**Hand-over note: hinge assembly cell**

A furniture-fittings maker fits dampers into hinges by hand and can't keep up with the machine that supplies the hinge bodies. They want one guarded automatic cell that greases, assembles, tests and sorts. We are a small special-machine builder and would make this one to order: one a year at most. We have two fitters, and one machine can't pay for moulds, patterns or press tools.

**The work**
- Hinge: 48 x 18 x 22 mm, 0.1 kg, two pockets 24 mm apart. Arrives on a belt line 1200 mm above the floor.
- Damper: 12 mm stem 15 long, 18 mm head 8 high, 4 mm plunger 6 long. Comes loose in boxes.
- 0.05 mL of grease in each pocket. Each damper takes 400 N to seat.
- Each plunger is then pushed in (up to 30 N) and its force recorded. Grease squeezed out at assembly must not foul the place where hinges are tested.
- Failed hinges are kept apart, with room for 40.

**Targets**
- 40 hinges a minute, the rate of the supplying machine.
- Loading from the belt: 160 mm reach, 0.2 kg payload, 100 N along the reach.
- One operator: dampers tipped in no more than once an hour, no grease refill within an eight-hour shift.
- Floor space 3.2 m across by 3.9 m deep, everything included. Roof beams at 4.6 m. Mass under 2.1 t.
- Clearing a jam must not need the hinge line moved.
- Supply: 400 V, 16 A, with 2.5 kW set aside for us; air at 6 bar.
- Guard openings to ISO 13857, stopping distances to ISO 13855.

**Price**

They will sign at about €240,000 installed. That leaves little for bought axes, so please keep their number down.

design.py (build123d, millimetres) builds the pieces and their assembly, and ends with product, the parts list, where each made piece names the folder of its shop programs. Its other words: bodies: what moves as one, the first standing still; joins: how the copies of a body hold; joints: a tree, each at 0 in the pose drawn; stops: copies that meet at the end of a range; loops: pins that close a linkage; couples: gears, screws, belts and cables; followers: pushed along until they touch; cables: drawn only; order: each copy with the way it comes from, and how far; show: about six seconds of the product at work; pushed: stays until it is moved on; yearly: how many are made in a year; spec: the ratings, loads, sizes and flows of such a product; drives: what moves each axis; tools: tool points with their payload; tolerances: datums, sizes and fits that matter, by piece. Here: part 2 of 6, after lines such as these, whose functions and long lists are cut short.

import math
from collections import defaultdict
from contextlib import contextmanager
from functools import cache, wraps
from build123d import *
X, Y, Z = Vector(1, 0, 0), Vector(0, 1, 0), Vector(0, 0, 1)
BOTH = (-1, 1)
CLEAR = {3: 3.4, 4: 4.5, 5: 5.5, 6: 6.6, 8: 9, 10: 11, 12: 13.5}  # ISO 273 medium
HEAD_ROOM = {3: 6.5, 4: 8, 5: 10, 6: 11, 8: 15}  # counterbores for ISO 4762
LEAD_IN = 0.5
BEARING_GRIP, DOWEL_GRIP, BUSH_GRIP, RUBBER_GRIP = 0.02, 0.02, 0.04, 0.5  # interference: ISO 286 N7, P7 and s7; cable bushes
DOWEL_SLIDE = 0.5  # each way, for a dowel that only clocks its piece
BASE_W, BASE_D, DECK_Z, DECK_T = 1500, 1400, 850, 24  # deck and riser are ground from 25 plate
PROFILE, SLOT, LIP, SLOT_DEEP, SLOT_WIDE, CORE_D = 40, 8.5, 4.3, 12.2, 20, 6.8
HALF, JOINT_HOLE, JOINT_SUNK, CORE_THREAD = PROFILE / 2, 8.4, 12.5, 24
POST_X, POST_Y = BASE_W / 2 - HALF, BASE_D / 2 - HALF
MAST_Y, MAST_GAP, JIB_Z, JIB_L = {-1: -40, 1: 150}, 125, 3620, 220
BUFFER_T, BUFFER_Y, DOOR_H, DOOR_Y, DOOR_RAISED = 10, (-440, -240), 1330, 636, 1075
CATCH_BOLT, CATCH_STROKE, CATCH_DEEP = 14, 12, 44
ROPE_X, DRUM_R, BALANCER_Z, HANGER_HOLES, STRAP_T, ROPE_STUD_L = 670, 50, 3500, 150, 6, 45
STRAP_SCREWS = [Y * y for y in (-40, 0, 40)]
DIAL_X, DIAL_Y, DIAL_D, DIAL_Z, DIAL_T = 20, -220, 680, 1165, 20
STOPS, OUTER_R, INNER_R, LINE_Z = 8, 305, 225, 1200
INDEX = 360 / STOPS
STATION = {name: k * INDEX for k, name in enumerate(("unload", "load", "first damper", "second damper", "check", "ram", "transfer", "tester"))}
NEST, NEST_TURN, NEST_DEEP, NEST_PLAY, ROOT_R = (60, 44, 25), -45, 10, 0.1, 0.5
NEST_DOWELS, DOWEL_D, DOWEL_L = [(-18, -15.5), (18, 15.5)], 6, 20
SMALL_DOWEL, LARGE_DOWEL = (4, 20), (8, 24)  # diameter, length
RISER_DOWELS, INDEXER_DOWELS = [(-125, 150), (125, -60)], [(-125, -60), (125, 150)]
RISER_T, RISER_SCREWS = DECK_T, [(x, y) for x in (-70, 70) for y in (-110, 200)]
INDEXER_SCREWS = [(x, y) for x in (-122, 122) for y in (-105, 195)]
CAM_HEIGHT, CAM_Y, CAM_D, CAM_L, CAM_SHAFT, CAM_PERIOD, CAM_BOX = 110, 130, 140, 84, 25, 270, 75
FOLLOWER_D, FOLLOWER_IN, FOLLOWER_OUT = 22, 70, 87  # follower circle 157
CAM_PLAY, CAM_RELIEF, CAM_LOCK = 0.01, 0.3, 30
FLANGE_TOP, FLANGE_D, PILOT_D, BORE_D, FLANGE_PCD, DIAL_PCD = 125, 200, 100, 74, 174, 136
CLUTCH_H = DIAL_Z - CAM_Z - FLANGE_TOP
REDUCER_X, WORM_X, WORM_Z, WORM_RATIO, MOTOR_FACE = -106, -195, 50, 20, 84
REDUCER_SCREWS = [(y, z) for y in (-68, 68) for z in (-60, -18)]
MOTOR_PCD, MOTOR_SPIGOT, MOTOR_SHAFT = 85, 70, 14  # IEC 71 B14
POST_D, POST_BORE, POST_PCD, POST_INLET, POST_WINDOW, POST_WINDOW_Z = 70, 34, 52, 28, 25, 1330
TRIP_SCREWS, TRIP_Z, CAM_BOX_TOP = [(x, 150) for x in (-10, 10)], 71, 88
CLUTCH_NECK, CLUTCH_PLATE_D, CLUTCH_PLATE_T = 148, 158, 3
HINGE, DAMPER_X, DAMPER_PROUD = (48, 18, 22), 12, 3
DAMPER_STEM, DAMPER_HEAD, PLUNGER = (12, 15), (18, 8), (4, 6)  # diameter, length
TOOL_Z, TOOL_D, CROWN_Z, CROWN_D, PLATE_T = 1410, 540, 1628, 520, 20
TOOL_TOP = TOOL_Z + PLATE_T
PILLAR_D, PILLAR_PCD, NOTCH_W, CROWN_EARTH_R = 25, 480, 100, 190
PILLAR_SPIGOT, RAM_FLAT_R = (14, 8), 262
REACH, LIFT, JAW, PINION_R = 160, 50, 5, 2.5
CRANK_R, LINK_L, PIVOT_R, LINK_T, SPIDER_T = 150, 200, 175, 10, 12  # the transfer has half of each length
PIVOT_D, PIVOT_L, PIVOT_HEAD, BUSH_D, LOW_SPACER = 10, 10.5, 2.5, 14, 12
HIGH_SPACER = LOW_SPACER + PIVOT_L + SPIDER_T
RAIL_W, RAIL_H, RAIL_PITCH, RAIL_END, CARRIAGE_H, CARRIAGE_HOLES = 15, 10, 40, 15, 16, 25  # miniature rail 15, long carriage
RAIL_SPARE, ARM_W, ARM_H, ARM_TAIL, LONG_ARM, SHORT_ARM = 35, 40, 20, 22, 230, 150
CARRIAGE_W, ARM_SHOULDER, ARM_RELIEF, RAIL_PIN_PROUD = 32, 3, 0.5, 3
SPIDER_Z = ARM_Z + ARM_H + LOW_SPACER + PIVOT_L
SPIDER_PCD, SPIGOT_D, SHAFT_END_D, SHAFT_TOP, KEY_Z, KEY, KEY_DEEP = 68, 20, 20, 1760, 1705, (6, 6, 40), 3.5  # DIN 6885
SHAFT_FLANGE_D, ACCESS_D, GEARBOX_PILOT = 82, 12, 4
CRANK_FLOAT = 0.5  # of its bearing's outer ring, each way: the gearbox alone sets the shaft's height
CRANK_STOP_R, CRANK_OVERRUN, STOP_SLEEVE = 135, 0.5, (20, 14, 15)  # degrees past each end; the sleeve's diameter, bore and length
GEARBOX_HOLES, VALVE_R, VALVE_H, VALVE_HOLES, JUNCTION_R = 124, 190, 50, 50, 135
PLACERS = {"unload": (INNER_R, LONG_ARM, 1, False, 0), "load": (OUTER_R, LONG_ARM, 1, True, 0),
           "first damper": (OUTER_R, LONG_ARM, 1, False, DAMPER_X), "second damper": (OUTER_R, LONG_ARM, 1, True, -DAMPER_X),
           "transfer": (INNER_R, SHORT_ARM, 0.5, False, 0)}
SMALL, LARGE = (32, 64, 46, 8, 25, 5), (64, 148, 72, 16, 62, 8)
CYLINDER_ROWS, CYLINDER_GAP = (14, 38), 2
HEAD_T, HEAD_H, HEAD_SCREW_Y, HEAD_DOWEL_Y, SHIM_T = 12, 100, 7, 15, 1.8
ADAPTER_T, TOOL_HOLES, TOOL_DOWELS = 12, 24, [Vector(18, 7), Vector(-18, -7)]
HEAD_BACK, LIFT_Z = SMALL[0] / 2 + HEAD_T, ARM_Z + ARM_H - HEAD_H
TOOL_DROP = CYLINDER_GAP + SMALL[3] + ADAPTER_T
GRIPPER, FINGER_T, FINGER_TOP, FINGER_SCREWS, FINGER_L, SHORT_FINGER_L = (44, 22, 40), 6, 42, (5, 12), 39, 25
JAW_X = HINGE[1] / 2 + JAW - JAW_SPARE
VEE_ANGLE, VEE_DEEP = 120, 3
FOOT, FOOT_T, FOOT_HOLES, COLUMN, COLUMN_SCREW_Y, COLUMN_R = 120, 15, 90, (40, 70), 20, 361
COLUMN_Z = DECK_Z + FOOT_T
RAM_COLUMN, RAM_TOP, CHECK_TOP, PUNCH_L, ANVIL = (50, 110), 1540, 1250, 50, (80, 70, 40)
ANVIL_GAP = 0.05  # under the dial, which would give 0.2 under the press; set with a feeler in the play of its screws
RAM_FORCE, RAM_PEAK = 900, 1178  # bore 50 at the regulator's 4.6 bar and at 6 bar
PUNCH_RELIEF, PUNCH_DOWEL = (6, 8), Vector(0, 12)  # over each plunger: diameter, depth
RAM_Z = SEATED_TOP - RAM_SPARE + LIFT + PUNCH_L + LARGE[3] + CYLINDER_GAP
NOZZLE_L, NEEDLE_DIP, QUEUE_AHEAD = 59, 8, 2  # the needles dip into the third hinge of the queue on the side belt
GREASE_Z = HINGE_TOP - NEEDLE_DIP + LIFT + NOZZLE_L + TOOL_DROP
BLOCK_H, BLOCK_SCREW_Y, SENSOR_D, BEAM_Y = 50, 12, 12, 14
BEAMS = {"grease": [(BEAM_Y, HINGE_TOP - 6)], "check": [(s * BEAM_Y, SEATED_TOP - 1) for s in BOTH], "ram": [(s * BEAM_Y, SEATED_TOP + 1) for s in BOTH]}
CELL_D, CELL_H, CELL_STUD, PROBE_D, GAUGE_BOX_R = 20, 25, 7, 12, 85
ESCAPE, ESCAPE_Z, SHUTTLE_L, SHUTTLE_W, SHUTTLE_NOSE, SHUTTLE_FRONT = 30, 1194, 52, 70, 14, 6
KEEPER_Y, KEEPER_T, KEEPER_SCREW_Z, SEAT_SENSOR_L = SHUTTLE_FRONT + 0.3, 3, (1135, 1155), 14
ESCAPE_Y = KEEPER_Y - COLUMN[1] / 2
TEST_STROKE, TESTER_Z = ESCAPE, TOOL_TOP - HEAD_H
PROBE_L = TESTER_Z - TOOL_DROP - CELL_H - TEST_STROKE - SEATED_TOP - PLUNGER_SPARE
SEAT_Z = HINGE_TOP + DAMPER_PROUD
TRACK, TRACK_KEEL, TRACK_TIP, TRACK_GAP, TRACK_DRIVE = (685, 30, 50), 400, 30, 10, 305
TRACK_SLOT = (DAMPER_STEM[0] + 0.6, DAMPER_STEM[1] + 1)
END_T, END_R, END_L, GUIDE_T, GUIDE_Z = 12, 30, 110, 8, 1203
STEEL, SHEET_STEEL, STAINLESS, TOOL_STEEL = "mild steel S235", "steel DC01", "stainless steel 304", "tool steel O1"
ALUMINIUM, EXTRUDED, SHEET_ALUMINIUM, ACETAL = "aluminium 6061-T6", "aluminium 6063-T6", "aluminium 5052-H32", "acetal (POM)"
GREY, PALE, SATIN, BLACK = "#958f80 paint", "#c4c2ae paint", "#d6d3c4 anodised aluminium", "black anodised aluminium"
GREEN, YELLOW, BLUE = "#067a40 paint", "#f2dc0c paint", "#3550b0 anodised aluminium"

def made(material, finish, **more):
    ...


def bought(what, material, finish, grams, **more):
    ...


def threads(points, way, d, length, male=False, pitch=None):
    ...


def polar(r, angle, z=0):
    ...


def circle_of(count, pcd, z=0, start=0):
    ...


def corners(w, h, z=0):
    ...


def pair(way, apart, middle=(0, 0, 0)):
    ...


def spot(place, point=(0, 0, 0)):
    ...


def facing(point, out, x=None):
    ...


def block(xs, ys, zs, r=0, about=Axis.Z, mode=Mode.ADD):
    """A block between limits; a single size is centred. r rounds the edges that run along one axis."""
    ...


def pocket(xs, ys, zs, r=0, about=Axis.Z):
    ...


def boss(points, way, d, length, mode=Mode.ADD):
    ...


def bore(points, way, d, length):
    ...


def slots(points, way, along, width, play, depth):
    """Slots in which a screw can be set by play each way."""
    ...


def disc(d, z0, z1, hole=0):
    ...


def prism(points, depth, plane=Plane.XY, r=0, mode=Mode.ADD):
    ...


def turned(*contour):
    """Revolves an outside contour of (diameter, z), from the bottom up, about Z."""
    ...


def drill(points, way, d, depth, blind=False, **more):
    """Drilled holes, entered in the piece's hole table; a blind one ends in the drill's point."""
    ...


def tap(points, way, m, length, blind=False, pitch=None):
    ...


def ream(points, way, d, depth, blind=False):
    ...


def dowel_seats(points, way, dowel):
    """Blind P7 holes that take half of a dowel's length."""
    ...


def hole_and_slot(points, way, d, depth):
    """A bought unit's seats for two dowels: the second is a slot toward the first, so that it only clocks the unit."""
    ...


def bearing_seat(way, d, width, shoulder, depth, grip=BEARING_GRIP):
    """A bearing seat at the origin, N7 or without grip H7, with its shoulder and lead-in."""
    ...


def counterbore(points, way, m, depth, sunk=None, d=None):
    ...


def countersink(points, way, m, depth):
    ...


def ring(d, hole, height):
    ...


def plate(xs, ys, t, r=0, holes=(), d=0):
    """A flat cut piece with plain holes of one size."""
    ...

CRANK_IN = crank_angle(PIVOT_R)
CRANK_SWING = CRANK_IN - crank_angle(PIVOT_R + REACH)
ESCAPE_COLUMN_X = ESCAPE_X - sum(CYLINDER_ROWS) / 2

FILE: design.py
@made(STEEL, "zinc steel")
def make_rope_strap():  # the door switch's target; any one of its three screws carries the door
    stud, half = ROPE_X - POST_X, STRAP_SCREWS[-1].Y + 14
    with BuildPart() as strap:
        prism([(HALF, -half), (HALF, half), (-HALF, half), (stud - 15, 25), (stud - 15, -25), (-HALF, -half)], STRAP_T, r=6)
        bore(STRAP_SCREWS, Z, CLEAR[6], STRAP_T)
        tap([(stud, 0, STRAP_T)], -Z, 6, STRAP_T)
    return strap.part


CATCH = f"spring bolt {CATCH_BOLT} with knob and plastic tip, stroke {CATCH_STROKE}, for profile 40, 5 kN"
CATCH_SCREWS = pair(Y, 30, X * (POST_Y - DOOR_Y))


@bought(CATCH, "aluminium", SATIN, 150)
def make_door_catch():
    """Its bolt rides on the stile and springs out under the raised door, which then can't fall if the rope parts."""
    with BuildPart() as catch:
        block((-14, 26), 28, (2, CATCH_DEEP), 3)
        block((POST_Y - DOOR_Y - HALF, POST_Y - DOOR_Y + 16), 50, (0, END_T), 3)
        bore([(0, 0, 0)], Z, CATCH_BOLT + 0.1, CATCH_DEEP)
        bore([(0, 0, 18)], Z, 20, CATCH_STROKE + 4)
        bore(CATCH_SCREWS, Z, CLEAR[6], END_T)
    return catch.part


@bought(CATCH, "steel", "zinc steel", 110)
def make_catch_bolt():
    with BuildPart() as bolt:
        tip, knob = 0.5 - CATCH_STROKE, CATCH_DEEP + 10
        turned((CATCH_BOLT - 2, tip), (CATCH_BOLT, tip + 1), (CATCH_BOLT, 18), (19, 18), (19, 22), (CATCH_BOLT, 22), (CATCH_BOLT, knob), (28, knob + 4), (28, knob + 12), (24, knob + 14))
    return bolt.part


@bought("end cap for profile 40", "PA6", "black plastic", 6)
def make_profile_cap():
    with BuildPart() as cap:
        block(PROFILE, PROFILE, (0, 4), 3)
        turned((CORE_D - 1, -10), (CORE_D + BUSH_GRIP, -9), (CORE_D + BUSH_GRIP, 0))
    return cap.part


@bought("cable tie 300 x 4.8", "PA6", "black plastic", 2)
def make_beam_tie():
    with BuildPart() as tie:
        with BuildSketch(Plane.XZ):
            loop = Polygon((-HALF, -PROFILE), (HALF, -PROFILE), (HALF + 6, 8), (HALF + 6, 22), (HALF, PROFILE), (-HALF, PROFILE), align=None)
            offset(amount=1.2)
            add(loop, mode=Mode.SUBTRACT)
        extrude(amount=2.4, both=True)
    return tie.part


@bought("swaged stud M6 for 3 mm rope", "stainless steel", "stainless steel", 9, threads=threads([(0, 0, 0)], Z, 6, 20, True))
def make_rope_stud():
    with BuildPart() as stud:
        turned((5, 0), (6, 0.5), (6, 20), (6.4, 20), (6.4, ROPE_STUD_L - 4), (4, ROPE_STUD_L))
    return stud.part


@bought("three-way corner connector for profile 40", "zinc", "#3a3a38 paint", 130)
def make_corner_cube():
    with BuildPart() as cube:
        block(PROFILE, PROFILE, PROFILE, 3)
        for way in (X, Y, Z):
            bore([way * -HALF], way, JOINT_HOLE, PROFILE)
            bore([way * (8 - HALF)], way, HEAD_ROOM[8], PROFILE)
    return cube.part


@bought("hammer nut with retaining leaf for profile 40, slot 8, M6, steel", "mild steel", "zinc steel", 4.6, threads=threads([(0, 0, 2.2)], -Z, 6, 7.2))
def make_hammer_nut():
    with BuildPart() as nut:
        turned((14, -5), (19, -2.5), (19, 0), (7.6, 0), (7.6, 2.2))
        block(7.8, 20, 20, mode=Mode.INTERSECT)
        bore([(0, 0, -5)], Z, 6, 8)
    return nut.part


@bought("self-adhesive rubber buffer 30 x 10", "rubber", "grey rubber", 8)
def make_door_buffer():
    return ring(30, 0, BUFFER_T)


BALANCER = "spring balancer 15 to 30 kg, 1.5 m, with drum brake and spring-fracture lock"
HANGER_Z = JIB_Z - HALF - BALANCER_Z
HANGER_SCREWS = pair(X, HANGER_HOLES, Z * HANGER_Z) + [Vector(0, MAST_GAP, HANGER_Z)]


@bought(BALANCER, "aluminium", "#a8a29a paint", 4200)
def make_balancer_case():
    with BuildPart() as case:
        boss([(0, -30, 0)], Y, 2 * DRUM_R + 30, 60)
        fillet(case.edges().filter_by(GeomType.CIRCLE), 10)
        block(40, 30, (DRUM_R, HANGER_Z))
        block(HANGER_HOLES + 30, 30, (HANGER_Z - 6, HANGER_Z))
        block(30, (0, MAST_GAP + 15), (HANGER_Z - 6, HANGER_Z))
        bore([(0, -20.1, 0)], Y, 2 * DRUM_R + 12, 40.2)
        boss([(0, -25, 0)], Y, 20, 50)
        bore(pair(X, 2 * DRUM_R), -Z, 10, 2 * DRUM_R)
        bore(HANGER_SCREWS, -Z, CLEAR[6], 6)
    return case.part


@bought(BALANCER, "steel", "steel", 1900)
def make_balancer_drum():
    return ring(2 * DRUM_R - 3, 20.1, 40)


@bought("inductive safety switch, two channels, range 12 mm, surely off at 18 mm, 24 V", "ABS", "#b8b4a4 plastic", 60)
def make_door_switch():  # senses the rope strap, 8 above it when the door is shut
    return plate(24, (-20, 60), END_T, 3, [(0, 45)], CLEAR[6])


@bought("door pull 90 for profile 40", "PA6", "black plastic", 45)
def make_door_pull():
    with BuildPart() as pull:
        block(90, 36, (0, 30), 8)
        pocket(74, (-12, 20), (6, 24), 4)
        bore([(0, 0, 0)], Z, CLEAR[6], 6)
        bore([(0, 0, 6)], Z, 12, 24)
    return pull.part


# ---------------------------------------------------------------- indexer and its drive

INDEXER = "globoidal cam indexer, preloaded, 8 stops, 270 deg modified sine, 440 N m"
REDUCER = "worm reducer size 50, 20:1, hollow shaft 25, IEC 71 B14"
MOTOR = "three-phase brake motor 250 W 400 V, 1370 rpm, frame 71 B14, spring-applied brake 2 N m"  # stops the dial in 0.14 s
REDUCER_HOLES = [Vector(REDUCER_X, y, z) for y, z in REDUCER_SCREWS]


def dial_angle(cam):
    """The dial's angle for a cam angle from mid dwell: modified sine law."""
    turns, rest = divmod(cam, 360)
    t = min(max((rest - (360 - CAM_PERIOD) / 2) / CAM_PERIOD, 0), 1)
    if 1 / 8 < t < 7 / 8:
        share = 2 + math.pi * t - 9 / 4 * math.sin(math.pi * (1 + 4 * t) / 3)
    else:
        share = 4 * round(t) + math.pi * t - math.sin(4 * math.pi * t) / 4
    return INDEX * (turns + share / (4 + math.pi))


def cam_groove():
    """The room that one follower sweeps in the cam."""
    def centre(cam, r):
        return (polar(r, 90 - INDEX / 2 + dial_angle(cam)) - Y * CAM_Y).rotate(Axis.X, -cam)

    def flank(cam, r, side):
        normal = (centre(cam, r + 1) - centre(cam, r)).cross(centre(cam + 0.01, r) - centre(cam - 0.01, r)).normalized()
        ramp = min(max((abs((cam + 180) % 360 - 180) - CAM_LOCK) / (180 - CAM_PERIOD / 2 - CAM_LOCK), 0), 1)
        return centre(cam, r) + normal * side * (FOLLOWER_D / 2 + CAM_PLAY + CAM_RELIEF * math.sin(ramp * math.pi / 2) ** 2)

    angles = range(-CAM_PERIOD, 361 + CAM_PERIOD, 5)
    rails = [Edge.make_spline([flank(a, r, side) for a in angles], parameters=[float(a) for a in angles])
             for r, side in ((FOLLOWER_IN - 3, 1), (FOLLOWER_OUT + 2, 1), (FOLLOWER_OUT + 2, -1), (FOLLOWER_IN - 3, -1))]
    walls = [Face.make_surface_from_curves(a, b) for a, b in zip(rails, rails[1:] + rails[:1])]
    ends = [Face.make_surface_from_curves(Edge.make_line(rails[0] @ t, rails[1] @ t), Edge.make_line(rails[3] @ t, rails[2] @ t)) for t in (0, 1)]
    return Solid(Shell(walls + ends))


@bought(INDEXER, "cast iron", "#8c8c88 paint", 38000,
        threads=threads([p + Y * CAM_Y for p in REDUCER_HOLES], X, 8, 16) + threads([(*p, CAM_BOX_TOP) for p in TRIP_SCREWS], -Z, 6, 12))
def make_indexer_housing():
    with BuildPart() as housing:
        block(280, (-125, 220), (-CAM_HEIGHT, 20 - CAM_HEIGHT), 18)
        disc(228, 20 - CAM_HEIGHT, 104)
        block((REDUCER_X, CAM_BOX), (CAM_Y - 86, CAM_Y + 86), (-100, CAM_BOX_TOP), 12, Axis.X)
        block((CAM_BOX, CAM_BOX + 40), (CAM_Y - 15, CAM_Y + 15), (32, 75), 4)  # dwell switch
        bore([(0, 0, -85)], Z, 200, 140)
        bore([(-48, CAM_Y, 0)], X, CAM_D + 10, 96)
        bore([(0, 0, -CAM_HEIGHT)], Z, BORE_D, 30)
        bore([(0, 0, -100)], Z, 90.1, 20)
        bore([(0, 0, 50)], Z, 150, 60)
        bore([(0, 0, 62)], Z, 170, 28)
        for s in BOTH:
            bore([(0, CAM_Y, 0)], X * s, 52, 65)
            bore([(0, CAM_Y, 0)], X * s, 42, -REDUCER_X)
        bore([(x, y, -CAM_HEIGHT) for x, y in INDEXER_SCREWS], Z, CLEAR[12], 20)
        hole_and_slot([(x, y, -CAM_HEIGHT) for x, y in INDEXER_DOWELS], Z, LARGE_DOWEL[0], 20)
        bore([p + Y * CAM_Y for p in REDUCER_HOLES], X, 8, 16)
        bore([(*p, CAM_BOX_TOP) for p in TRIP_SCREWS], -Z, 6, 12)
    return housing.part


@bought(INDEXER, "steel", "steel", 7600)
def make_indexer_cam():
    with BuildPart() as cam:
        Cylinder(CAM_D / 2, CAM_L, rotation=(0, 90, 0))
        Torus(CAM_Y, FOLLOWER_IN + 1, rotation=(0, 90, 0), mode=Mode.SUBTRACT)
        add(cam_groove(), mode=Mode.SUBTRACT)
        boss([(-49, 0, 0)], X, 34, 98)
        boss([(WORM_X - 40, 0, 0)], X, CAM_SHAFT, CAM_BOX + 85 - WORM_X)
        block((WORM_X - 30, WORM_X + 30), 8, (0, 15.5))  # key
        block((CAM_BOX + 15, CAM_BOX + 25), 16, (0, 29))  # dwell flag
    return cam.part


@bought(INDEXER, "steel", "steel", 12500, threads=threads(circle_of(6, FLANGE_PCD, FLANGE_TOP), -Z, 8, 18))
def make_indexer_wheel():
    with BuildPart() as wheel:
        turned((90, -99), (90, -16), (2 * FOLLOWER_IN - 3, -16), (2 * FOLLOWER_IN - 3, 16), (106, 16), (106, 56), (124, 56), (124, 62), (110, 62),
               (110, 105), (FLANGE_D, 105), (FLANGE_D, FLANGE_TOP), (PILOT_D - 0.04, FLANGE_TOP), (PILOT_D - 0.04, FLANGE_TOP + 4), (PILOT_D - 2, FLANGE_TOP + 5))
        bore([(0, 0, -100)], Z, BORE_D, 250)
        for p in circle_of(STOPS, 2 * FOLLOWER_IN, start=INDEX / 2):
            bore([p], -p.normalized(), 10, 23)
        bore(circle_of(6, FLANGE_PCD, FLANGE_TOP), -Z, 8, 18)
    return wheel.part


@bought(INDEXER, "steel", "chrome", 60)
def make_cam_follower():
    with BuildPart() as follower:
        width = FOLLOWER_OUT - FOLLOWER_IN
        turned((10, -23), (10, 0), (FOLLOWER_D, 0), (FOLLOWER_D, width - 0.5), (FOLLOWER_D - 1, width))
    return follower.part


@bought(INDEXER, "steel", "chrome", 1000)
def make_output_bearing_inner():
    return ring(139.9, 110, 28)


@bought(INDEXER, "steel", "chrome", 1200)
def make_output_bearing_outer():
    return ring(170, 140, 28)


@bought(INDEXER, "rubber", "black rubber", 110)
def make_output_seal():
    return ring(150, 110.1, 12)


@bought(INDEXER, "steel", "chrome", 90)
def make_taper_bearing_cone():
    with BuildPart() as cone:
        turned((45.9, 0), (37.9, 16))
        bore([(0, 0, 0)], Z, CAM_SHAFT, 16)
    return cone.part


@bought(INDEXER, "steel", "chrome", 60)
def make_taper_bearing_cup():
    with BuildPart() as cup:
        disc(52, 0, 16)
        Cone(23, 19, 16, align=(Align.CENTER, Align.CENTER, Align.MIN), mode=Mode.SUBTRACT)
    return cup.part


@bought(INDEXER, "rubber", "black rubber", 10)
def make_camshaft_seal():
    return ring(42, CAM_SHAFT + 0.1, 7)


MOTOR_AT = facing((WORM_X, MOTOR_FACE, WORM_Z), Y, X)


@bought(REDUCER, "aluminium", "#8c8c88 paint", 2900)
def make_reducer_case():
    with BuildPart() as case:
        block((REDUCER_X - 12, REDUCER_X), 160, (-74, 50), 10, Axis.X)
        boss([(REDUCER_X, 0, 0)], -X, 70, REDUCER_X - WORM_X - 34)
        block((WORM_X - 42, WORM_X + 42), 100, (-55, 48), 10, Axis.X)
        boss([(WORM_X, -55, WORM_Z)], Y, 56, 55 + MOTOR_FACE)
        boss([spot(MOTOR_AT)], -Y, 105, 8)
        bore([(REDUCER_X, 0, 0)], -X, 40.1, 200)
        bore([(WORM_X - 12.1, 0, 0)], X, 84, 24.2)
        bore([spot(MOTOR_AT)], -Y, 26.1, MOTOR_FACE + 45.1)
        bore([(WORM_X, -45.1, WORM_Z)], Y, 35.1, 8.2)
        bore([spot(MOTOR_AT)], -Y, MOTOR_SPIGOT + 0.04, 3)
        bore([spot(MOTOR_AT, p) for p in circle_of(4, MOTOR_PCD, start=45)], -Y, CLEAR[6], 8)
        bore(REDUCER_HOLES, -X, CLEAR[8], 12)
    return case.part


@bought(REDUCER, "bronze", "bronze", 1100)
def make_worm_wheel():
    with BuildPart() as wheel:
        turned((40, -42), (40, -12), (73, -12), (73, 12), (40, 12), (40, 42))
        bore([(0, 0, -42)], Z, CAM_SHAFT + 0.02, 84)
        pocket((0, 15.8), 8.02, 84)
    return wheel.part


@bought(REDUCER, "steel", "steel", 420)
def make_worm():
    with BuildPart() as worm:
        disc(26, -MOTOR_FACE - 45, -4)
        disc(35, -MOTOR_FACE - 45, -MOTOR_FACE - 37)  # thrust collar
        bore([(0, 0, 0)], -Z, MOTOR_SHAFT + 0.02, 32)
        pocket((0, 9.3), 5.02, (-32, 0))
    return worm.part


@bought(MOTOR, "aluminium", "#5c6468 paint", 6000, threads=threads(circle_of(4, MOTOR_PCD, start=45), Z, 6, 12))
def make_index_motor():
    with BuildPart() as motor:
        turned((MOTOR_SPIGOT, -2.5), (MOTOR_SPIGOT, 0), (105, 0), (105, 14), (120, 24), (120, 150), (138, 150), (138, 236), (116, 250))  # the brake lies under the fan cowl
        with Locations((0, 0, 88)), PolarLocations(63, 18):
            Box(12, 3, 124)
        block((-108, -55), 80, (40, 120), 8, Axis.X)  # terminal box
        bore([(0, 0, -3)], Z, MOTOR_SHAFT + 0.1, 180)
        bore([(0, 0, 44.9)], Z, 61, 70.2)
        bore(circle_of(4, MOTOR_PCD, start=45), Z, 6, 12)
    return motor.part


@bought(MOTOR, "steel", "steel", 1600)
def make_index_rotor():
    with BuildPart() as rotor:
        turned((MOTOR_SHAFT - 1, -30), (MOTOR_SHAFT, -29.5), (MOTOR_SHAFT, 45), (60, 45), (60, 115), (MOTOR_SHAFT, 115), (MOTOR_SHAFT, 175))
        block((0, 9), 5, (-27, -6))
    return rotor.part


DIAL_DOWELS, POST_DOWELS = circle_of(2, DIAL_PCD), circle_of(2, POST_PCD, start=90)
CLUTCH = "overload clutch for a dial, 65 N m, one position, with switching plate"


@bought(CLUTCH, "steel", "blackened steel", 9500, threads=threads(circle_of(6, DIAL_PCD, CLUTCH_H, 30), -Z, 8, 18))
def make_overload_clutch():  # trips at twice the 33 N m that an index of 0.55 s takes
    with BuildPart() as clutch:
        turned((FLANGE_D, 0), (FLANGE_D, 15), (CLUTCH_NECK, 15), (CLUTCH_NECK, 44), (156, 44), (156, CLUTCH_H),
               (PILOT_D - 0.04, CLUTCH_H), (PILOT_D - 0.04, CLUTCH_H + 7), (PILOT_D - 2, CLUTCH_H + 8))
        rim = CAM_BOX_TOP + TRIP_Z - FLANGE_TOP
        disc(CLUTCH_PLATE_D, rim - CLUTCH_PLATE_T, rim)  # the switching plate drops 4 on a trip, until the dial is back in its one position
        bore([(0, 0, 0)], Z, BORE_D, 2 * CLUTCH_H)
        bore([(0, 0, 0)], Z, PILOT_D, 6)
        bore(circle_of(6, FLANGE_PCD), Z, CLEAR[8], 15)
        bore(circle_of(6, DIAL_PCD, CLUTCH_H, 30), -Z, 8, 18)
        for p in DIAL_DOWELS:  # the pilot centres the dial, and the dowels drive it in radial slots
            slots([p + Z * CLUTCH_H], -Z, p, DOWEL_D, DOWEL_SLIDE, DOWEL_L / 2)
    return clutch.part


@bought("proximity switch M8, range 2 mm, on a bracket, 24 V", "steel", "zinc steel", 180)
def make_trip_switch():  # sees the rim of the clutch's plate only while the clutch is engaged
    post = FLANGE_D / 2 + 18
    with BuildPart() as switch:
        block(36, (post, post + 42), (0, 6), 3)
        block(30, (post, post + 6), (0, TRIP_Z + 10))
        boss([(0, CLUTCH_PLATE_D / 2 + 1, TRIP_Z)], Y, 8, 58)
        bore(TRIP_SCREWS, Z, CLEAR[6], 6)
    return switch.part


@made(STEEL, "blackened steel")
def make_indexer_riser():
    with BuildPart() as riser:
        block(300, (-135, 230), (0, RISER_T), 15)
        bore([(0, 0, 0)], Z, POST_INLET, RISER_T)
        countersink([(x, y, RISER_T) for x, y in RISER_SCREWS], -Z, 8, RISER_T)
        countersink(circle_of(4, POST_PCD, start=45), Z, 8, RISER_T)
        tap([(x, y, RISER_T) for x, y in INDEXER_SCREWS], -Z, 12, RISER_T)
        ream([Vector(p) + Z * RISER_T for p in INDEXER_DOWELS], -Z, LARGE_DOWEL[0] - DOWEL_GRIP, RISER_T)
        ream([p + Z * RISER_T for p in POST_DOWELS], -Z, LARGE_DOWEL[0], RISER_T)
        ream(RISER_DOWELS, Z, LARGE_DOWEL[0], RISER_T)
    return riser.part


@made(STEEL, "blackened steel")
def make_centre_post():
    length = TOOL_Z - DECK_Z - RISER_T
    with BuildPart() as centre:
        disc(POST_D, 0, length, POST_BORE)
        tap(circle_of(4, POST_PCD, 0, 45), Z, 8, 18, blind=True)
        tap(circle_of(4, POST_PCD, length, 45), -Z, 8, 18, blind=True)
        dowel_seats(POST_DOWELS, Z, LARGE_DOWEL)
        dowel_seats([p + Z * length for p in POST_DOWELS], -Z, LARGE_DOWEL)
        drill([(0, -POST_D / 2, POST_WINDOW_Z - DECK_Z - RISER_T)], Y, POST_WINDOW, POST_D / 2 - 8)
    return centre.part


# ---------------------------------------------------------------- dial and nests

NESTS = {(name, r): Rot(0, 0, angle) * Pos(r, 0, 0) * Rot(0, 0, NEST_TURN) for r in (OUTER_R, INNER_R) for name, angle in STATION.items()}


@made(ALUMINIUM, "#4a4644 anodised aluminium")
def make_dial():
    with BuildPart() as dial:
        disc(DIAL_D, -DIAL_T, 0)
        ream([(0, 0, 0)], -Z, PILOT_D, DIAL_T)
        drill(circle_of(6, DIAL_PCD, start=30), -Z, CLEAR[8], DIAL_T)
        ream(DIAL_DOWELS + [spot(at, p) for at in NESTS.values() for p in NEST_DOWELS], -Z, DOWEL_D - DOWEL_GRIP, DIAL_T)
        tap([spot(at, p) for at in NESTS.values() for p in pair(X, 2 * DAMPER_X)], -Z, 6, DIAL_T)
    return dial.part


@made(TOOL_STEEL, "blackened steel")
def make_nest():
    floor = NEST[2] - NEST_DEEP
    with BuildPart() as nest:
        block(NEST[0], NEST[1], (0, NEST[2]), 8)
        pocket(HINGE[0] + 2 * NEST_PLAY, HINGE[1] + 2 * NEST_PLAY, (floor, NEST[2]), 4.5)
        fillet(nest.edges().filter_by_position(Axis.Z, floor - 0.01, floor + 0.01), ROOT_R)
        chamfer(nest.faces().sort_by(Axis.Z)[-1].inner_wires()[0].edges(), 2 * LEAD_IN)
        counterbore(pair(X, 2 * DAMPER_X, Z * floor), -Z, 6, floor)
        seats = nest.edges().filter_by(GeomType.CIRCLE).filter_by(lambda e: abs(2 * e.radius - HEAD_ROOM[6]) < 0.01)
        fillet(seats.group_by(Axis.Z)[0], ROOT_R)
        ream([(x, y, NEST[2]) for x, y in NEST_DOWELS], -Z, DOWEL_D, NEST[2])
    return nest.part


# ---------------------------------------------------------------- tower

def rail_holes(share):
    """Along a rail, from its carriage when the arm is in."""
    return [Vector(RAIL_END - RAIL_SPARE + RAIL_PITCH * k, 0) for k in range(int(REACH * share / RAIL_PITCH) + 2)]


def rail_pins(share):
    """A rail is pushed against two dowels before it is screwed down."""
    return [rail_holes(share)[k] + Y * ((RAIL_W + SMALL_DOWEL[0]) / 2) for k in (0, -1)]


PILLARS = circle_of(STOPS, PILLAR_PCD, start=INDEX / 2)
CROWN_EARTH = Rot(0, 0, INDEX / 2) * Pos(CROWN_EARTH_R, 0) * Rot(0, 0, -90)
JUNCTION_AT = Rot(0, 0, STATION["tester"]) * Pos(JUNCTION_R, 0)
GAUGE_BOX_AT = Rot(0, 0, STATION["tester"]) * facing((GAUGE_BOX_R, 0, -PLATE_T), -Z, X)
SPIDER_ARM, SPIDER_DOWEL = 26, polar(SPIDER_PCD / 2, 45)
STOP_ANGLE = math.degrees(math.asin((SPIDER_ARM + STOP_SLEEVE[0]) / 2 / CRANK_STOP_R)) + CRANK_OVERRUN
CRANK_STOPS = [polar(CRANK_STOP_R, CRANK_IN + angle) for angle in (STATION["second damper"] + STOP_ANGLE, STATION["unload"] - CRANK_SWING - STOP_ANGLE)]
CRANK_STOP_L = CROWN_Z - SPIDER_Z - 1.5

@made(ALUMINIUM, BLACK)
def make_tool_plate():
    tester, edge = Rot(0, 0, STATION["tester"]), INNER_R - HEAD_BACK
    with BuildPart() as tool:
        with BuildSketch():
            Circle(TOOL_D / 2)
            for name, floor in (("unload", edge - 5), ("transfer", edge - 5), ("tester", edge)):  # notches for the inner heads
                with Locations(Rot(0, 0, STATION[name]) * Pos(floor + NOTCH_W, 0)):
                    RectangleRounded(2 * NOTCH_W, NOTCH_W, 10, mode=Mode.SUBTRACT)
            with Locations(Rot(0, 0, STATION["ram"]) * Pos(RAM_FLAT_R, 0)):  # flat for the ram's cylinder
                Rectangle(NOTCH_W, TOOL_D, align=(Align.MIN, Align.CENTER), mode=Mode.SUBTRACT)
        extrude(amount=-PLATE_T)
        counterbore(circle_of(4, POST_PCD, start=45), -Z, 8, PLATE_T)
        ream(POST_DOWELS, -Z, LARGE_DOWEL[0], PLATE_T)
        ream(PILLARS, -Z, PILLAR_SPIGOT[0], PLATE_T)
        ream([(p + X * (r - arm)).rotate(Axis.Z, STATION[n]) for n, (r, arm, share, *_) in PLACERS.items() for p in rail_pins(share)], -Z, SMALL_DOWEL[0] - DOWEL_GRIP, PLATE_T)
        tap([polar(r - arm + p.X, STATION[n]) for n, (r, arm, share, *_) in PLACERS.items() for p in rail_holes(share)], -Z, 3, 8, blind=True)
        tap([spot(JUNCTION_AT, p) for p in pair(Y, VALVE_HOLES)], -Z, 5, 12, blind=True)
        tap([spot(tester, p) for p in pair(Y, 2 * HEAD_SCREW_Y, (edge, 0, -PLATE_T / 2))], spot(tester, -X), 5, 16, blind=True)
        dowel_seats([spot(tester, p) for p in pair(Y, 2 * HEAD_DOWEL_Y, (edge, 0, -PLATE_T / 2))], spot(tester, -X), SMALL_DOWEL)
        tap([spot(GAUGE_BOX_AT, p) for p in pair(Y, VALVE_HOLES)], Z, 5, 12, blind=True)
    return tool.part


@made(ALUMINIUM, "aluminium")
def make_pillar():
    length, (d, spigot) = CROWN_Z - TOOL_TOP, PILLAR_SPIGOT
    end = [(d - 2, spigot), (d - 0.04, spigot - 1), (d - 0.04, 0), (PILLAR_D - 2, 0), (PILLAR_D, -1)]
    with BuildPart() as pillar:
        turned(*[(size, -z) for size, z in end], *[(size, length + z) for size, z in end[::-1]])
        tap([(0, 0, -spigot)], Z, 8, 22, blind=True)
        tap([(0, 0, length + spigot)], -Z, 8, 22, blind=True)
    return pillar.part


@made(ALUMINIUM, BLACK)
def make_crank_stop():  # hangs from the crown; a spider arm meets it before a head meets the tool plate or a carriage its rail's end
    (d, spigot), (_, pin, length) = PILLAR_SPIGOT, STOP_SLEEVE
    with BuildPart() as stop:
        turned((pin - 2, 0), (pin, 1), (pin, length), (PILLAR_D - 2, length), (PILLAR_D, length + 1), (PILLAR_D, CRANK_STOP_L - 1), (PILLAR_D - 2, CRANK_STOP_L),
               (d - 0.04, CRANK_STOP_L), (d - 0.04, CRANK_STOP_L + spigot - 1), (d - 2, CRANK_STOP_L + spigot))
        tap([(0, 0, CRANK_STOP_L + spigot)], -Z, 8, 22, blind=True)
    return stop.part


@bought("polyurethane buffer sleeve 20 x 15 for a 14 pin, 90 Shore A", "rubber", "black rubber", 3)
def make_stop_sleeve():
    return ring(STOP_SLEEVE[0], STOP_SLEEVE[1] - RUBBER_GRIP, STOP_SLEEVE[2])


@made(ALUMINIUM, BLUE)
def make_crown_plate():
    with BuildPart() as crown:
        disc(CROWN_D, -PLATE_T, 0)
        bearing_seat(-Z, 47, 12 + GEARBOX_PILOT + CRANK_FLOAT, 42, PLATE_T, grip=0)  # bearing 6005 and, above it, the gearbox's pilot
        ream(PILLARS + CRANK_STOPS, -Z, PILLAR_SPIGOT[0], PLATE_T)
        drill(circle_of(4, SPIDER_PCD), -Z, ACCESS_D, PLATE_T)  # the spider's screws go in through these
        tap(corners(GEARBOX_HOLES, GEARBOX_HOLES), -Z, 8, PLATE_T)
        tap([p for s in BOTH for p in circle_of(STOPS, 2 * VALVE_R + s * VALVE_HOLES)] + [spot(CROWN_EARTH)], -Z, 5, PLATE_T)
    return crown.part


@made("steel C45", "blackened steel")
def make_crank_shaft():
    base = SPIDER_Z + SPIDER_T
    shoulder = CROWN_Z + PLATE_T + 2 - base
    seat, top, key = CROWN_Z + PLATE_T - GEARBOX_PILOT - 12 - base, SHAFT_TOP - 1 - base, KEY_Z - base
    with BuildPart() as shaft:
        turned((SPIGOT_D - 2, -8), (SPIGOT_D - 0.04, -7), (SPIGOT_D - 0.04, 0), (SHAFT_FLANGE_D, 0), (SHAFT_FLANGE_D, 12), (30, 12), (30, seat), (25.01, seat),
               (25.01, shoulder - 1), (24, shoulder), (SHAFT_END_D - 0.02, shoulder), (SHAFT_END_D - 0.02, top - 1), (SHAFT_END_D - 2, top))
        pocket((SHAFT_END_D / 2 - KEY_DEEP, SHAFT_END_D), KEY[1], (key - KEY[2] / 2, key + KEY[2] / 2), 2.98, Axis.X)
        drill(circle_of(4, SPIDER_PCD), Z, CLEAR[6], 12)
        ream([SPIDER_DOWEL], Z, DOWEL_D, 12)
        tap([(0, 0, top)], -Z, 8, 20, blind=True)
    return shaft.part


@bought("parallel key 6 x 6 x 40, DIN 6885 A", "steel", "steel", 11)
def make_key():
    with BuildPart() as key:
        block((0, KEY[0]), KEY[1], KEY[2], 2.99, Axis.X)
    return key.part


def crank_pin(name):
    return polar(CRANK_R * PLACERS[name][2], STATION[name] + CRANK_IN)


@made(ALUMINIUM, "#8a8426 anodised aluminium")
def make_spider():
    with BuildPart() as spider:
        with BuildSketch() as outline:
            Circle(50)
            for name in PLACERS:
                SlotCenterPoint(crank_pin(name) / 2, crank_pin(name), SPIDER_ARM)
            fillet([v for v in outline.vertices() if abs(Vector(v).length - 50) < 0.01 and abs(v.Y) > 0.01], 6)
        extrude(amount=SPIDER_T)
        ream([(0, 0, SPIDER_T)], -Z, SPIGOT_D, SPIDER_T)
        ream([SPIDER_DOWEL + Z * SPIDER_T], -Z, DOWEL_D - DOWEL_GRIP, SPIDER_T)
        tap(circle_of(4, SPIDER_PCD, SPIDER_T) + [crank_pin(name) + Z * SPIDER_T for name in PLACERS], -Z, 6, SPIDER_T)
    return spider.part


def link(length):
    with BuildPart() as part:
        with BuildSketch():
            SlotCenterPoint((length / 2, 0), (length, 0), 24)
        extrude(amount=LINK_T)
        ream([(0, 0, LINK_T), (length, 0, LINK_T)], -Z, BUSH_D, LINK_T)
    return part.part


@made(ALUMINIUM, BLACK)
def make_long_link():
    return link(LINK_L)


@made(ALUMINIUM, BLACK)
def make_short_link():
    return link(LINK_L / 2)


@bought("sintered bronze bush 10 x 14 x 10", "bronze", "bronze", 5)
def make_link_bush():
    return ring(BUSH_D + BUSH_GRIP, PIVOT_D, LINK_T)


@made("alloy steel 42CrMo4", "blackened steel")
def make_pivot():
    with BuildPart() as pivot:
        turned((PIVOT_D - 1, 0), (PIVOT_D - 0.04, 0.5), (PIVOT_D - 0.04, PIVOT_L), (15, PIVOT_L), (15, PIVOT_L + PIVOT_HEAD))
        drill([(0, 0, 0)], Z, 6.2, PIVOT_L + PIVOT_HEAD)
    return pivot.part


def spacer(height):
    with BuildPart() as part:
        turned((16, 0), (17, 0.5), (17, height))
        drill([(0, 0, 0)], Z, 6.2, height)
    return part.part


@made("alloy steel 42CrMo4", "blackened steel")
def make_low_spacer():
    return spacer(LOW_SPACER)


@made("alloy steel 42CrMo4", "blackened steel")
def make_high_spacer():
    return spacer(HIGH_SPACER)


SERVO = "servo gear motor 400 W 230 V with absolute multi-turn encoder and brake, right-angle 30:1, hollow shaft 20"
SERVO_H = SHAFT_TOP - CROWN_Z - PLATE_T


@bought(SERVO, "aluminium", "#8a8872 paint", 6200)
def make_servo_case():
    with BuildPart() as case:
        block(GEARBOX_HOLES + 22, GEARBOX_HOLES + 22, (0, 12), 10)
        block(100, 100, (12, SERVO_H - 2), 14)
        boss([(30, -40, 76)], -Y, 36, 45)
        boss([(30, -78, 76)], -Y, 104, 120)
        boss([(30, -86 - 16 * k, 76) for k in range(5)], -Y, 116, 7)
        boss([(30, -168, 76)], -Y, 120, 42)
        fillet(case.faces().sort_by(Axis.Y)[0].edges(), 10)
        bore([(30, -210, 76)], Y, 84, 4)
        block((0, 60), (-175, -95), (120, 170), 8)  # terminal box
        disc(46.94, CRANK_FLOAT - GEARBOX_PILOT, 0, 42)  # pilot
        bore([(0, 0, 0)], Z, 36.1, SERVO_H)
        bore([(0, 0, 39.9)], Z, 78, 24.2)
        bore(corners(GEARBOX_HOLES, GEARBOX_HOLES), Z, CLEAR[8], 12)
    return case.part


@bought(SERVO, "steel", "steel", 1100)
def make_servo_output():
    with BuildPart() as output:
        turned((36, 2), (36, 40), (76, 40), (76, 64), (36, 64), (36, SERVO_H))
        bore([(0, 0, 0)], Z, SHAFT_END_D, SERVO_H)
        pocket((0, SHAFT_END_D / 2 + 2.8), KEY[1] + 0.02, (0, SERVO_H))
    return output.part


@bought(SERVO, "PA6", "#3f7fa8 plastic", 120)
def make_servo_plug():
    with BuildPart() as plug:
        block((5, 55), (-160, -105), (170, 215), 10, Axis.X)
        boss([(55, -132, 195)], X, 30, 40)
    return plug.part


@bought("large washer 8.4 x 30 x 3", "steel", "zinc steel", 15)
def make_large_washer():
    return ring(30, 8.4, 3)


RAIL = "profile rail and carriage miniature 15, long, cut to length, 6.37 kN"


def guide_rail(share):
    with BuildPart() as rail:
        span = (-RAIL_SPARE, REACH * share + RAIL_SPARE)
        block(span, RAIL_W, (0, RAIL_H))
        for s in BOTH:
            pocket(span, (s * (RAIL_W / 2 - 1.2), s * RAIL_W), (5.5, 8))
        bore(rail_holes(share), Z, 3.5, RAIL_H)
        bore([p + Z * RAIL_H for p in rail_holes(share)], -Z, 6, 4.5)
    return rail.part


@bought(RAIL, "steel", "steel", 240)
def make_long_rail():
    return guide_rail(1)


@bought(RAIL, "steel", "steel", 160)
def make_short_rail():
    return guide_rail(0.5)


@bought(RAIL, "steel", "steel", 92, threads=threads(corners(CARRIAGE_HOLES, CARRIAGE_HOLES, CARRIAGE_H), -Z, 3, 5))
def make_carriage():
    with BuildPart() as carriage:
        block(58.8, CARRIAGE_W, (4, CARRIAGE_H), 2)
        pocket(60, RAIL_W + 0.1, (0, RAIL_H + 0.05))
        for s in BOTH:
            block(58.8, (s * (RAIL_W / 2 - 1.15), s * RAIL_W * 0.6), (5.55, 7.95))
        bore(corners(CARRIAGE_HOLES, CARRIAGE_HOLES, CARRIAGE_H), -Z, 3, 5)
    return carriage.part


ARM_SEAT_Y = (-CARRIAGE_W / 2 - ARM_RELIEF, CARRIAGE_W / 2)


def placer_arm(length):
    pivots = sorted({PIVOT_R * share - r + arm for r, arm, share, *_ in PLACERS.values() if arm == length})
    end = Vector(length - HEAD_BACK - SHIM_T, 0, ARM_H / 2)
    with BuildPart() as part:
        block((-ARM_TAIL, end.X), ARM_W, (-ARM_SHOULDER, ARM_H))
        pocket((-ARM_TAIL, end.X), ARM_SEAT_Y, (-ARM_SHOULDER, 0))  # one shoulder lies against the carriage's datum side and squares the arm
        counterbore(corners(CARRIAGE_HOLES, CARRIAGE_HOLES, ARM_H), -Z, 3, ARM_H, 4)
        tap([(x, 0, ARM_H) for x in pivots], -Z, 6, ARM_H)
        tap(pair(Y, 2 * HEAD_SCREW_Y, end), -X, 5, 16, blind=True)
        dowel_seats(pair(Y, 2 * HEAD_DOWEL_Y, end), -X, SMALL_DOWEL)
    return part.part


@made(ALUMINIUM, BLACK)
def make_long_arm():
    return placer_arm(LONG_ARM)


@made(ALUMINIUM, BLACK)
def make_short_arm():
    return placer_arm(SHORT_ARM)


VALVE_PORTS = [Vector(45, y, z) for y in (0, 17, -17) for z in (-14, -34)]


@bought("valve island, three 5/2 valves 24 V, with bus node and eight inputs", "aluminium", "#c9c6bc plastic", 380)
def make_valve_island():
    with BuildPart() as island:
        block(72, 54, (-VALVE_H, 0), 3)
        for s in BOTH:
            pocket(72, (s * 8, s * 9), (-VALVE_H, -24))
        boss(VALVE_PORTS, -X, 9, 10)
        bore(pair(X, VALVE_HOLES), -Z, CLEAR[5], VALVE_H)
    return island.part


@bought("distributor with air tee and M12 connectors, 24 V 4 A", "PA6", "#c8c040 plastic", 180)
def make_junction_block():
    return plate(50, 66, 30, 5, pair(Y, VALVE_HOLES), CLEAR[5])


@bought("bus module with four analogue inputs, 4 kHz, M12 connectors, 24 V", "PA6", "black plastic", 170)
def make_gauge_box():  # logs each damper's force against the tester's travel
    return plate(50, 66, 30, 5, pair(Y, VALVE_HOLES), CLEAR[5])


# ---------------------------------------------------------------- heads and stations

def cylinder_holes(size, x):
    return [Vector(x, s * size[4], z) for s in BOTH for z in CYLINDER_ROWS]


def cylinder_dowels(x):
    return pair(Y, 2 * SMALL[4], (x, 0, sum(CYLINDER_ROWS) / 2))


def cylinder_ports(size, stroke):
    return pair(Y, 16, Z * (size[2] + stroke + 12))


def cylinder_body(size, stroke, upright=True):
    """The front face lies on z = 0 and the rods come out downward. The side that pushes always vents when the air is dumped."""
    thick, wide, dead, _, holes, m = size
    with BuildPart() as body:
        block(thick, wide, (0, dead + stroke), 3)
        bore([(0, 0, 0)] + pair(Y, 1.15 * holes), Z, thick / 4 + 0.08, dead + stroke - 4)
        bore(cylinder_holes(size, thick / 2), -X, CLEAR[m], thick)
        boss(cylinder_ports(size, stroke), -Z, 10, 12)  # flow controls
        if upright:  # a pilot check valve on the lifting port alone keeps the slide from dropping; this button bleeds it
            boss([cylinder_ports(size, stroke)[0] - Z * 6], -Y, 6, 11)
        for z in (6, dead + stroke - 26):
            block((thick / 2, thick / 2 + 2), 5, (z, z + 20))  # end-of-stroke switches
    return body.part


def cylinder_slide(size, stroke):
    thick, wide, dead, end, holes, m = size
    with BuildPart() as slide:
        block(thick - 4, wide - 2, (-CYLINDER_GAP - end, -CYLINDER_GAP), 3)
        boss([-Z * CYLINDER_GAP] + pair(Y, 1.15 * holes, -Z * CYLINDER_GAP), Z, thick / 4, dead + stroke - 4 + CYLINDER_GAP)
        bore(slide_holes(size), Z, m, end)
    return slide.part


def slide_holes(size):
    face = -Z * (CYLINDER_GAP + size[3])
    return pair(Y, 2 * size[4], face) if size == SMALL else [face]


LIFT_CYLINDER = f"guided air cylinder 16 x {LIFT} with stroke adjuster, two switches and a check valve with bleed, 121 N at 6 bar"
SHORT_CYLINDER = f"guided air cylinder 16 x {ESCAPE} with two switches, 121 N at 6 bar"
TESTER_CYLINDER = f"guided air cylinder 16 x {TEST_STROKE} with analogue position transmitter, two switches and a check valve with bleed, 121 N at 6 bar"
RAM_CYLINDER = f"guided air cylinder 50 x {LIFT} with two switches and a check valve with bleed, {RAM_PEAK} N at 6 bar"
AIR_GRIPPER = f"parallel gripper, twin air cylinder with rack and pinion, stroke {2 * JAW}, 40 N"
TOOL_TURN, TESTER_TURN = Rot(0, 0, NEST_TURN + 90), Rot(0, 0, NEST_TURN)  # a gripper's x lies across the hinge, the tester's along it


@bought(LIFT_CYLINDER, "aluminium", BLACK, 380)
def make_lift_cylinder():
    adjuster = Vector(0, 23, SMALL[2] + LIFT)
    with BuildPart() as body:
        add(cylinder_body(SMALL, LIFT))
        boss([adjuster], Z, 6, 14)  # sets the height at which the fingers stop
        prism(circle_of(6, 11.5), 4, Plane(adjuster))
        hole_and_slot(cylinder_dowels(-SMALL[0] / 2), X, SMALL_DOWEL[0], 10)
    return body.part


@bought(LIFT_CYLINDER, "steel", "steel", 190, threads=threads(slide_holes(SMALL), Z, 5, SMALL[3]))
def make_lift_slide():
    with BuildPart() as slide:
        add(cylinder_slide(SMALL, LIFT))
        hole_and_slot([spot(TOOL_TURN, p + Z * (ADAPTER_T - TOOL_DROP)) for p in TOOL_DOWELS], Z, SMALL_DOWEL[0], 5)
    return slide.part


@bought(SHORT_CYLINDER, "aluminium", BLACK, 270)
def make_short_cylinder():
    return cylinder_body(SMALL, ESCAPE, upright=False)


@bought(SHORT_CYLINDER, "steel", "steel", 160, threads=threads(slide_holes(SMALL), Z, 5, SMALL[3]))
def make_short_slide():
    return cylinder_slide(SMALL, ESCAPE)


@bought(TESTER_CYLINDER, "aluminium", BLACK, 300)
def make_tester_cylinder():
    with BuildPart() as body:
        add(cylinder_body(SMALL, TEST_STROKE))
        block(12, (SMALL[1] / 2, SMALL[1] / 2 + 8), (8, 60))  # position transmitter
        hole_and_slot(cylinder_dowels(-SMALL[0] / 2), X, SMALL_DOWEL[0], 10)
    return body.part


@bought(TESTER_CYLINDER, "steel", "steel", 160, threads=threads(slide_holes(SMALL), Z, 5, SMALL[3]))
def make_tester_slide():
    return cylinder_slide(SMALL, TEST_STROKE)


@bought(RAM_CYLINDER, "aluminium", "aluminium", 2600)
def make_ram_cylinder():
    return cylinder_body(LARGE, LIFT)


@bought(RAM_CYLINDER, "steel", "steel", 1600, threads=threads(slide_holes(LARGE), Z, 8, LARGE[3]))
def make_ram_slide():
    with BuildPart() as slide:
        add(cylinder_slide(LARGE, LIFT))
        bore([slide_holes(LARGE)[0] + PUNCH_DOWEL], Z, SMALL_DOWEL[0], 12)
    return slide.part


@made(ALUMINIUM, BLACK)
def make_head_plate():
    with BuildPart() as head:
        block((-HEAD_T, 0), SMALL[1], (0, HEAD_H))
        tap(cylinder_holes(SMALL, 0), -X, 5, HEAD_T)
        counterbore(pair(Y, 2 * HEAD_SCREW_Y, Z * (HEAD_H - ARM_H / 2)), -X, 5, HEAD_T)
        ream(cylinder_dowels(0), -X, SMALL_DOWEL[0] - DOWEL_GRIP, HEAD_T)
        ream(pair(Y, 2 * HEAD_DOWEL_Y, (-HEAD_T, 0, HEAD_H - ARM_H / 2)), X, SMALL_DOWEL[0], HEAD_T)
    return head.part


@made(STEEL, "blackened steel")
def make_head_shim():  # ground to suit: it sets one head's reach without moving the others
    with BuildPart() as shim:
        block(ARM_H, ARM_W, (0, SHIM_T), 2)
        bore(pair(Y, 2 * HEAD_SCREW_Y), Z, CLEAR[5], SHIM_T)
        bore(pair(Y, 2 * HEAD_DOWEL_Y), Z, CLEAR[SMALL_DOWEL[0]], SHIM_T)
    return shim.part


def adapter_plate(width, turn, dowels=()):
    with BuildPart() as adapter:
        block(width, SMALL[1], (0, ADAPTER_T))
        counterbore(pair(Y, 2 * SMALL[4]), Z, 5, ADAPTER_T)
        counterbore([spot(turn, p) for p in pair(X, TOOL_HOLES, Z * ADAPTER_T)], -Z, 4, ADAPTER_T)
        if dowels:
            ream([spot(turn, p + Z * ADAPTER_T) for p in dowels], -Z, SMALL_DOWEL[0] - DOWEL_GRIP, ADAPTER_T)
    return adapter.part


@made(ALUMINIUM, BLACK)
def make_tool_adapter():
    return adapter_plate(SMALL[0], TOOL_TURN, TOOL_DOWELS)


@made(ALUMINIUM, BLACK)
def make_tester_adapter():
    return adapter_plate(SMALL[0], TESTER_TURN)


@made(ALUMINIUM, BLACK)
def make_valve_adapter():
    return adapter_plate(GRIPPER[0], Location())


TOOL_THREADS = threads(pair(X, TOOL_HOLES), -Z, 4, 10)
TOOL_PORTS = [Vector(GRIPPER[0] / 2 + 8, 0, z) for z in (-12, -24)]


@bought(AIR_GRIPPER, "aluminium", BLACK, 95, threads=TOOL_THREADS)
def make_gripper():
    with BuildPart() as body:
        block(GRIPPER[0], GRIPPER[1], (-GRIPPER[2], 0), 2)
        pocket(GRIPPER[0] - 4, 16.1, (-37.05, -30.95))
        pocket(GRIPPER[0] - 4, 12.1, (-GRIPPER[2], -36))
        boss(TOOL_PORTS, -X, 8, 8)
        bore([(0, 0, -31)], Z, 3.06, 6)
        bore([(0, 0, -26.05)], Z, 2 * PINION_R + 0.1, 2.1)
        hole_and_slot(TOOL_DOWELS, -Z, SMALL_DOWEL[0], 5)
        bore(pair(X, TOOL_HOLES), -Z, 4, 10)
    return body.part


JAW_HOLES = [Vector(JAW_X, 0, -FINGER_TOP - z) for z in FINGER_SCREWS]


@bought(AIR_GRIPPER, "steel", "steel", 18, threads=threads(JAW_HOLES, -X, 3, 7))
def make_gripper_jaw():
    with BuildPart() as jaw:
        block((JAW_X - 7, JAW_X), 12, (-FINGER_TOP - 16, -38))
        block((JAW_X - 7, JAW_X), (PINION_R + 0.1, 6), (-38, -31))
        block((-2, JAW_X), (PINION_R + 0.1, 8), (-37, -31))  # rack
        bore(JAW_HOLES, -X, 3, 7)
    return jaw.part


@bought(AIR_GRIPPER, "steel", "steel", 1.5)
def make_gripper_pinion():
    with BuildPart() as pinion:
        turned((2 * PINION_R, -37), (2 * PINION_R, -31), (3, -31), (3, -26), (2 * PINION_R, -26), (2 * PINION_R, -24))
    return pinion.part


def finger(length, tip, vee=0):
    """A stem on the jaw and a pad, which spans tip, on the part; vee is the side whose groove centres a damper's head."""
    with BuildPart() as part:
        with BuildSketch() as outline:
            Rectangle(12, length, align=(Align.CENTER, Align.MAX))
            with Locations((sum(tip) / 2, 5 - length)):
                Rectangle(tip[1] - tip[0], 10)
            fillet(outline.vertices(), 3.5)
        extrude(amount=FINGER_T / 2, both=True)
        drill([(0, -z, FINGER_T / 2) for z in FINGER_SCREWS], -Z, CLEAR[3], FINGER_T)
        if vee:
            half, face = VEE_DEEP * math.tan(math.radians(VEE_ANGLE / 2)), vee * FINGER_T / 2
            prism([(DAMPER_X - half, face), (DAMPER_X, face - vee * VEE_DEEP), (DAMPER_X + half, face)], length, Plane.XZ, mode=Mode.SUBTRACT)
    return part.part


@made(TOOL_STEEL, "blackened steel")
def make_hinge_finger():
    return finger(FINGER_L, (-16, 16))


@made(TOOL_STEEL, "blackened steel")
def make_damper_finger():
    return finger(SHORT_FINGER_L, (-6, DAMPER_X + 8), -1)


@made(TOOL_STEEL, "blackened steel")
def make_mirrored_damper_finger():
    return finger(SHORT_FINGER_L, (-6, DAMPER_X + 8), 1)


@bought("grease metering valve, twin needle, 0.05 mL, with suck-back", "stainless steel", "stainless steel", 280, threads=TOOL_THREADS)
def make_grease_valve():
    with BuildPart() as valve:
        block(GRIPPER[0], GRIPPER[1], (-34, 0), 2)
        block(16, 2 * DAMPER_X + 10, (-44, -34), 3)
        boss(pair(Y, 2 * DAMPER_X, -Z * 44), -Z, 4, NOZZLE_L - 44)
        boss(TOOL_PORTS, -X, 8, 8)
        bore(pair(Y, 2 * DAMPER_X, -Z * 39), -Z, 1.5, 20)
        bore([(0, -DAMPER_X - 1, -39)], Y, 3, 2 * DAMPER_X + 2)
        bore([(0, 0, -39)], Z, 2, 15)
        bore(TOOL_PORTS[1:], -X, 3, TOOL_PORTS[1].X + 2)
        bore(pair(X, TOOL_HOLES), -Z, 4, 10)
    return valve.part


@bought("miniature load cell 200 N, 20 across, with amplifier, 24 V", "stainless steel", "stainless steel", 50,
        threads=threads([(0, 0, 0)], -Z, 4, 10) + threads([-Z * CELL_H], -Z, 5, CELL_STUD, True))
def make_load_cell():  # one for each damper
    with BuildPart() as cell:
        turned((5, -CELL_H - CELL_STUD), (5, -CELL_H), (PROBE_D, -CELL_H), (PROBE_D, 3 - CELL_H), (CELL_D, 3 - CELL_H), (CELL_D, 0))
        bore([(0, 0, 0)], -Z, 4, 10)
    return cell.part


@made("alloy steel 42CrMo4", "blackened steel")
def make_punch():
    """Bears on the heads of both dampers; their plungers stand free in two holes, which a dowel keeps in line."""
    with BuildPart() as punch:
        turned((42, 0), (44, 1), (44, 12), (36, 16), (36, PUNCH_L - 0.5), (35, PUNCH_L))
        counterbore([(0, 0, 0)], Z, 8, PUNCH_L, 14)
        drill(circle_of(2, 2 * DAMPER_X, start=NEST_TURN), Z, *PUNCH_RELIEF, blind=True)
        dowel_seats([PUNCH_DOWEL + Z * PUNCH_L], -Z, SMALL_DOWEL)
    return punch.part


@made("alloy steel 42CrMo4", "blackened steel")
def make_probe():
    """Pushes one plunger; it is tightened on its load cell's stud with a pin through the cross hole."""
    with BuildPart() as probe:
        turned((PROBE_D - 1, 0), (PROBE_D, 0.5), (PROBE_D, PROBE_L - 0.5), (PROBE_D - 1, PROBE_L))
        tap([(0, 0, PROBE_L)], -Z, 5, CELL_STUD + 2, blind=True)
        drill([(PROBE_D / 2, 0, 5)], -X, 3, PROBE_D)
    return probe.part


@made(TOOL_STEEL, "blackened steel")
def make_shuttle():
    """Takes one damper in its slot and shuts the track as it moves; the origin is the damper's seat."""
    with BuildPart() as shuttle:
        block((SHUTTLE_NOSE - SHUTTLE_L, SHUTTLE_NOSE), (SHUTTLE_FRONT - SHUTTLE_W, SHUTTLE_FRONT), (ESCAPE_Z - 9 - SEAT_Z, 0))
        pocket(TRACK_SLOT[0], (-TRACK_SLOT[0] / 2, 2 * TRACK_GAP), (-TRACK_SLOT[1], 0), 6.25)
        fillet([e for e in shuttle.edges() if abs(e.center().Z + TRACK_SLOT[1]) < 0.01 and e.center().Y < SHUTTLE_FRONT - 1], ROOT_R)
        drill(pair(Y, 2 * SMALL[4], (SHUTTLE_NOSE, ESCAPE_Y, ESCAPE_Z - SEAT_Z)), -X, CLEAR[5], SHUTTLE_L)
    return shuttle.part


KEEPER_SCREWS, SEAT_EYE = [Vector(ESCAPE_COLUMN_X, z) for z in KEEPER_SCREW_Z], Vector(0, SEAT_Z - DAMPER_STEM[1] / 2)


@made(STAINLESS, "stainless steel")
def make_keeper():
    """Shuts the shuttle's slot from the track's mouth to the pick point, so that the stem has 0.3 of play each way."""
    left, right = (ESCAPE_COLUMN_X + s * COLUMN[0] / 2 for s in BOTH)
    foot, sill, top, mouth = KEEPER_SCREW_Z[0] - 10, SEAT_Z - TRACK_SLOT[1] - 4, SEAT_Z - 1, TRACK_SLOT[0] / 2 + 1 - ESCAPE
    with BuildPart() as keeper:
        prism([(left, foot), (right, foot), (SHUTTLE_NOSE, ESCAPE_Z), (SHUTTLE_NOSE, top), (mouth, top), (mouth, sill), (left, sill)], KEEPER_T, r=2)
        bore(KEEPER_SCREWS, Z, CLEAR[5], KEEPER_T)
        tap([SEAT_EYE], Z, 4, KEEPER_T)
    return keeper.part


@bought("miniature photoelectric sensor M4, 24 V", "brass", "chrome", 2, threads=threads([(0, 0, 0)], -Z, 4, KEEPER_T, True))
def make_seat_sensor():  # sees the damper at the pick point
    with BuildPart() as sensor:
        disc(4, -KEEPER_T, SEAT_SENSOR_L)
        prism(circle_of(6, 8), 3)
    return sensor.part


@made(ALUMINIUM, SATIN)
def make_column_foot():
    with BuildPart() as foot:
        block(FOOT, FOOT, (0, FOOT_T))
        counterbore(pair(Y, 2 * COLUMN_SCREW_Y), Z, 8, FOOT_T)
        drill(corners(FOOT_HOLES, FOOT_HOLES), Z, CLEAR[8], FOOT_T)
    return foot.part


def column(height, section=COLUMN):
    block(*section, (0, height))
    tap(pair(Y, 2 * COLUMN_SCREW_Y), Z, 8, 22, blind=True)


def station_column(name, section, top, cylinder_z=None):
    column(top - COLUMN_Z, section)
    if cylinder_z:
        drill(pair(Y, 2 * BLOCK_SCREW_Y, (section[0] / 2, 0, cylinder_z + BLOCK_H / 2 - COLUMN_Z)), -X, CLEAR[8], section[0])
    tap([(-section[0] / 2, y, z - COLUMN_Z) for y, z in BEAMS[name]], X, SENSOR_D, section[0], pitch=1)


@made(ALUMINIUM, BLACK)
def make_grease_column():
    with BuildPart() as part:
        station_column("grease", COLUMN, GREASE_Z + BLOCK_H, GREASE_Z)
    return part.part


@made(ALUMINIUM, SATIN)
def make_check_column():
    with BuildPart() as part:
        station_column("check", COLUMN, CHECK_TOP)
    return part.part


ANVIL_Z = DIAL_Z - ANVIL_GAP - ANVIL[2] / 2


@made(ALUMINIUM, SATIN)
def make_ram_column():
    with BuildPart() as part:
        station_column("ram", RAM_COLUMN, RAM_TOP, RAM_Z)
        drill(pair(Y, 2 * COLUMN_SCREW_Y, (RAM_COLUMN[0] / 2, 0, ANVIL_Z - COLUMN_Z)), -X, CLEAR[8], RAM_COLUMN[0])
        tap(pair(Y, 80, Z * (RAM_TOP - COLUMN_Z)), -Z, 6, 14, blind=True)
    return part.part
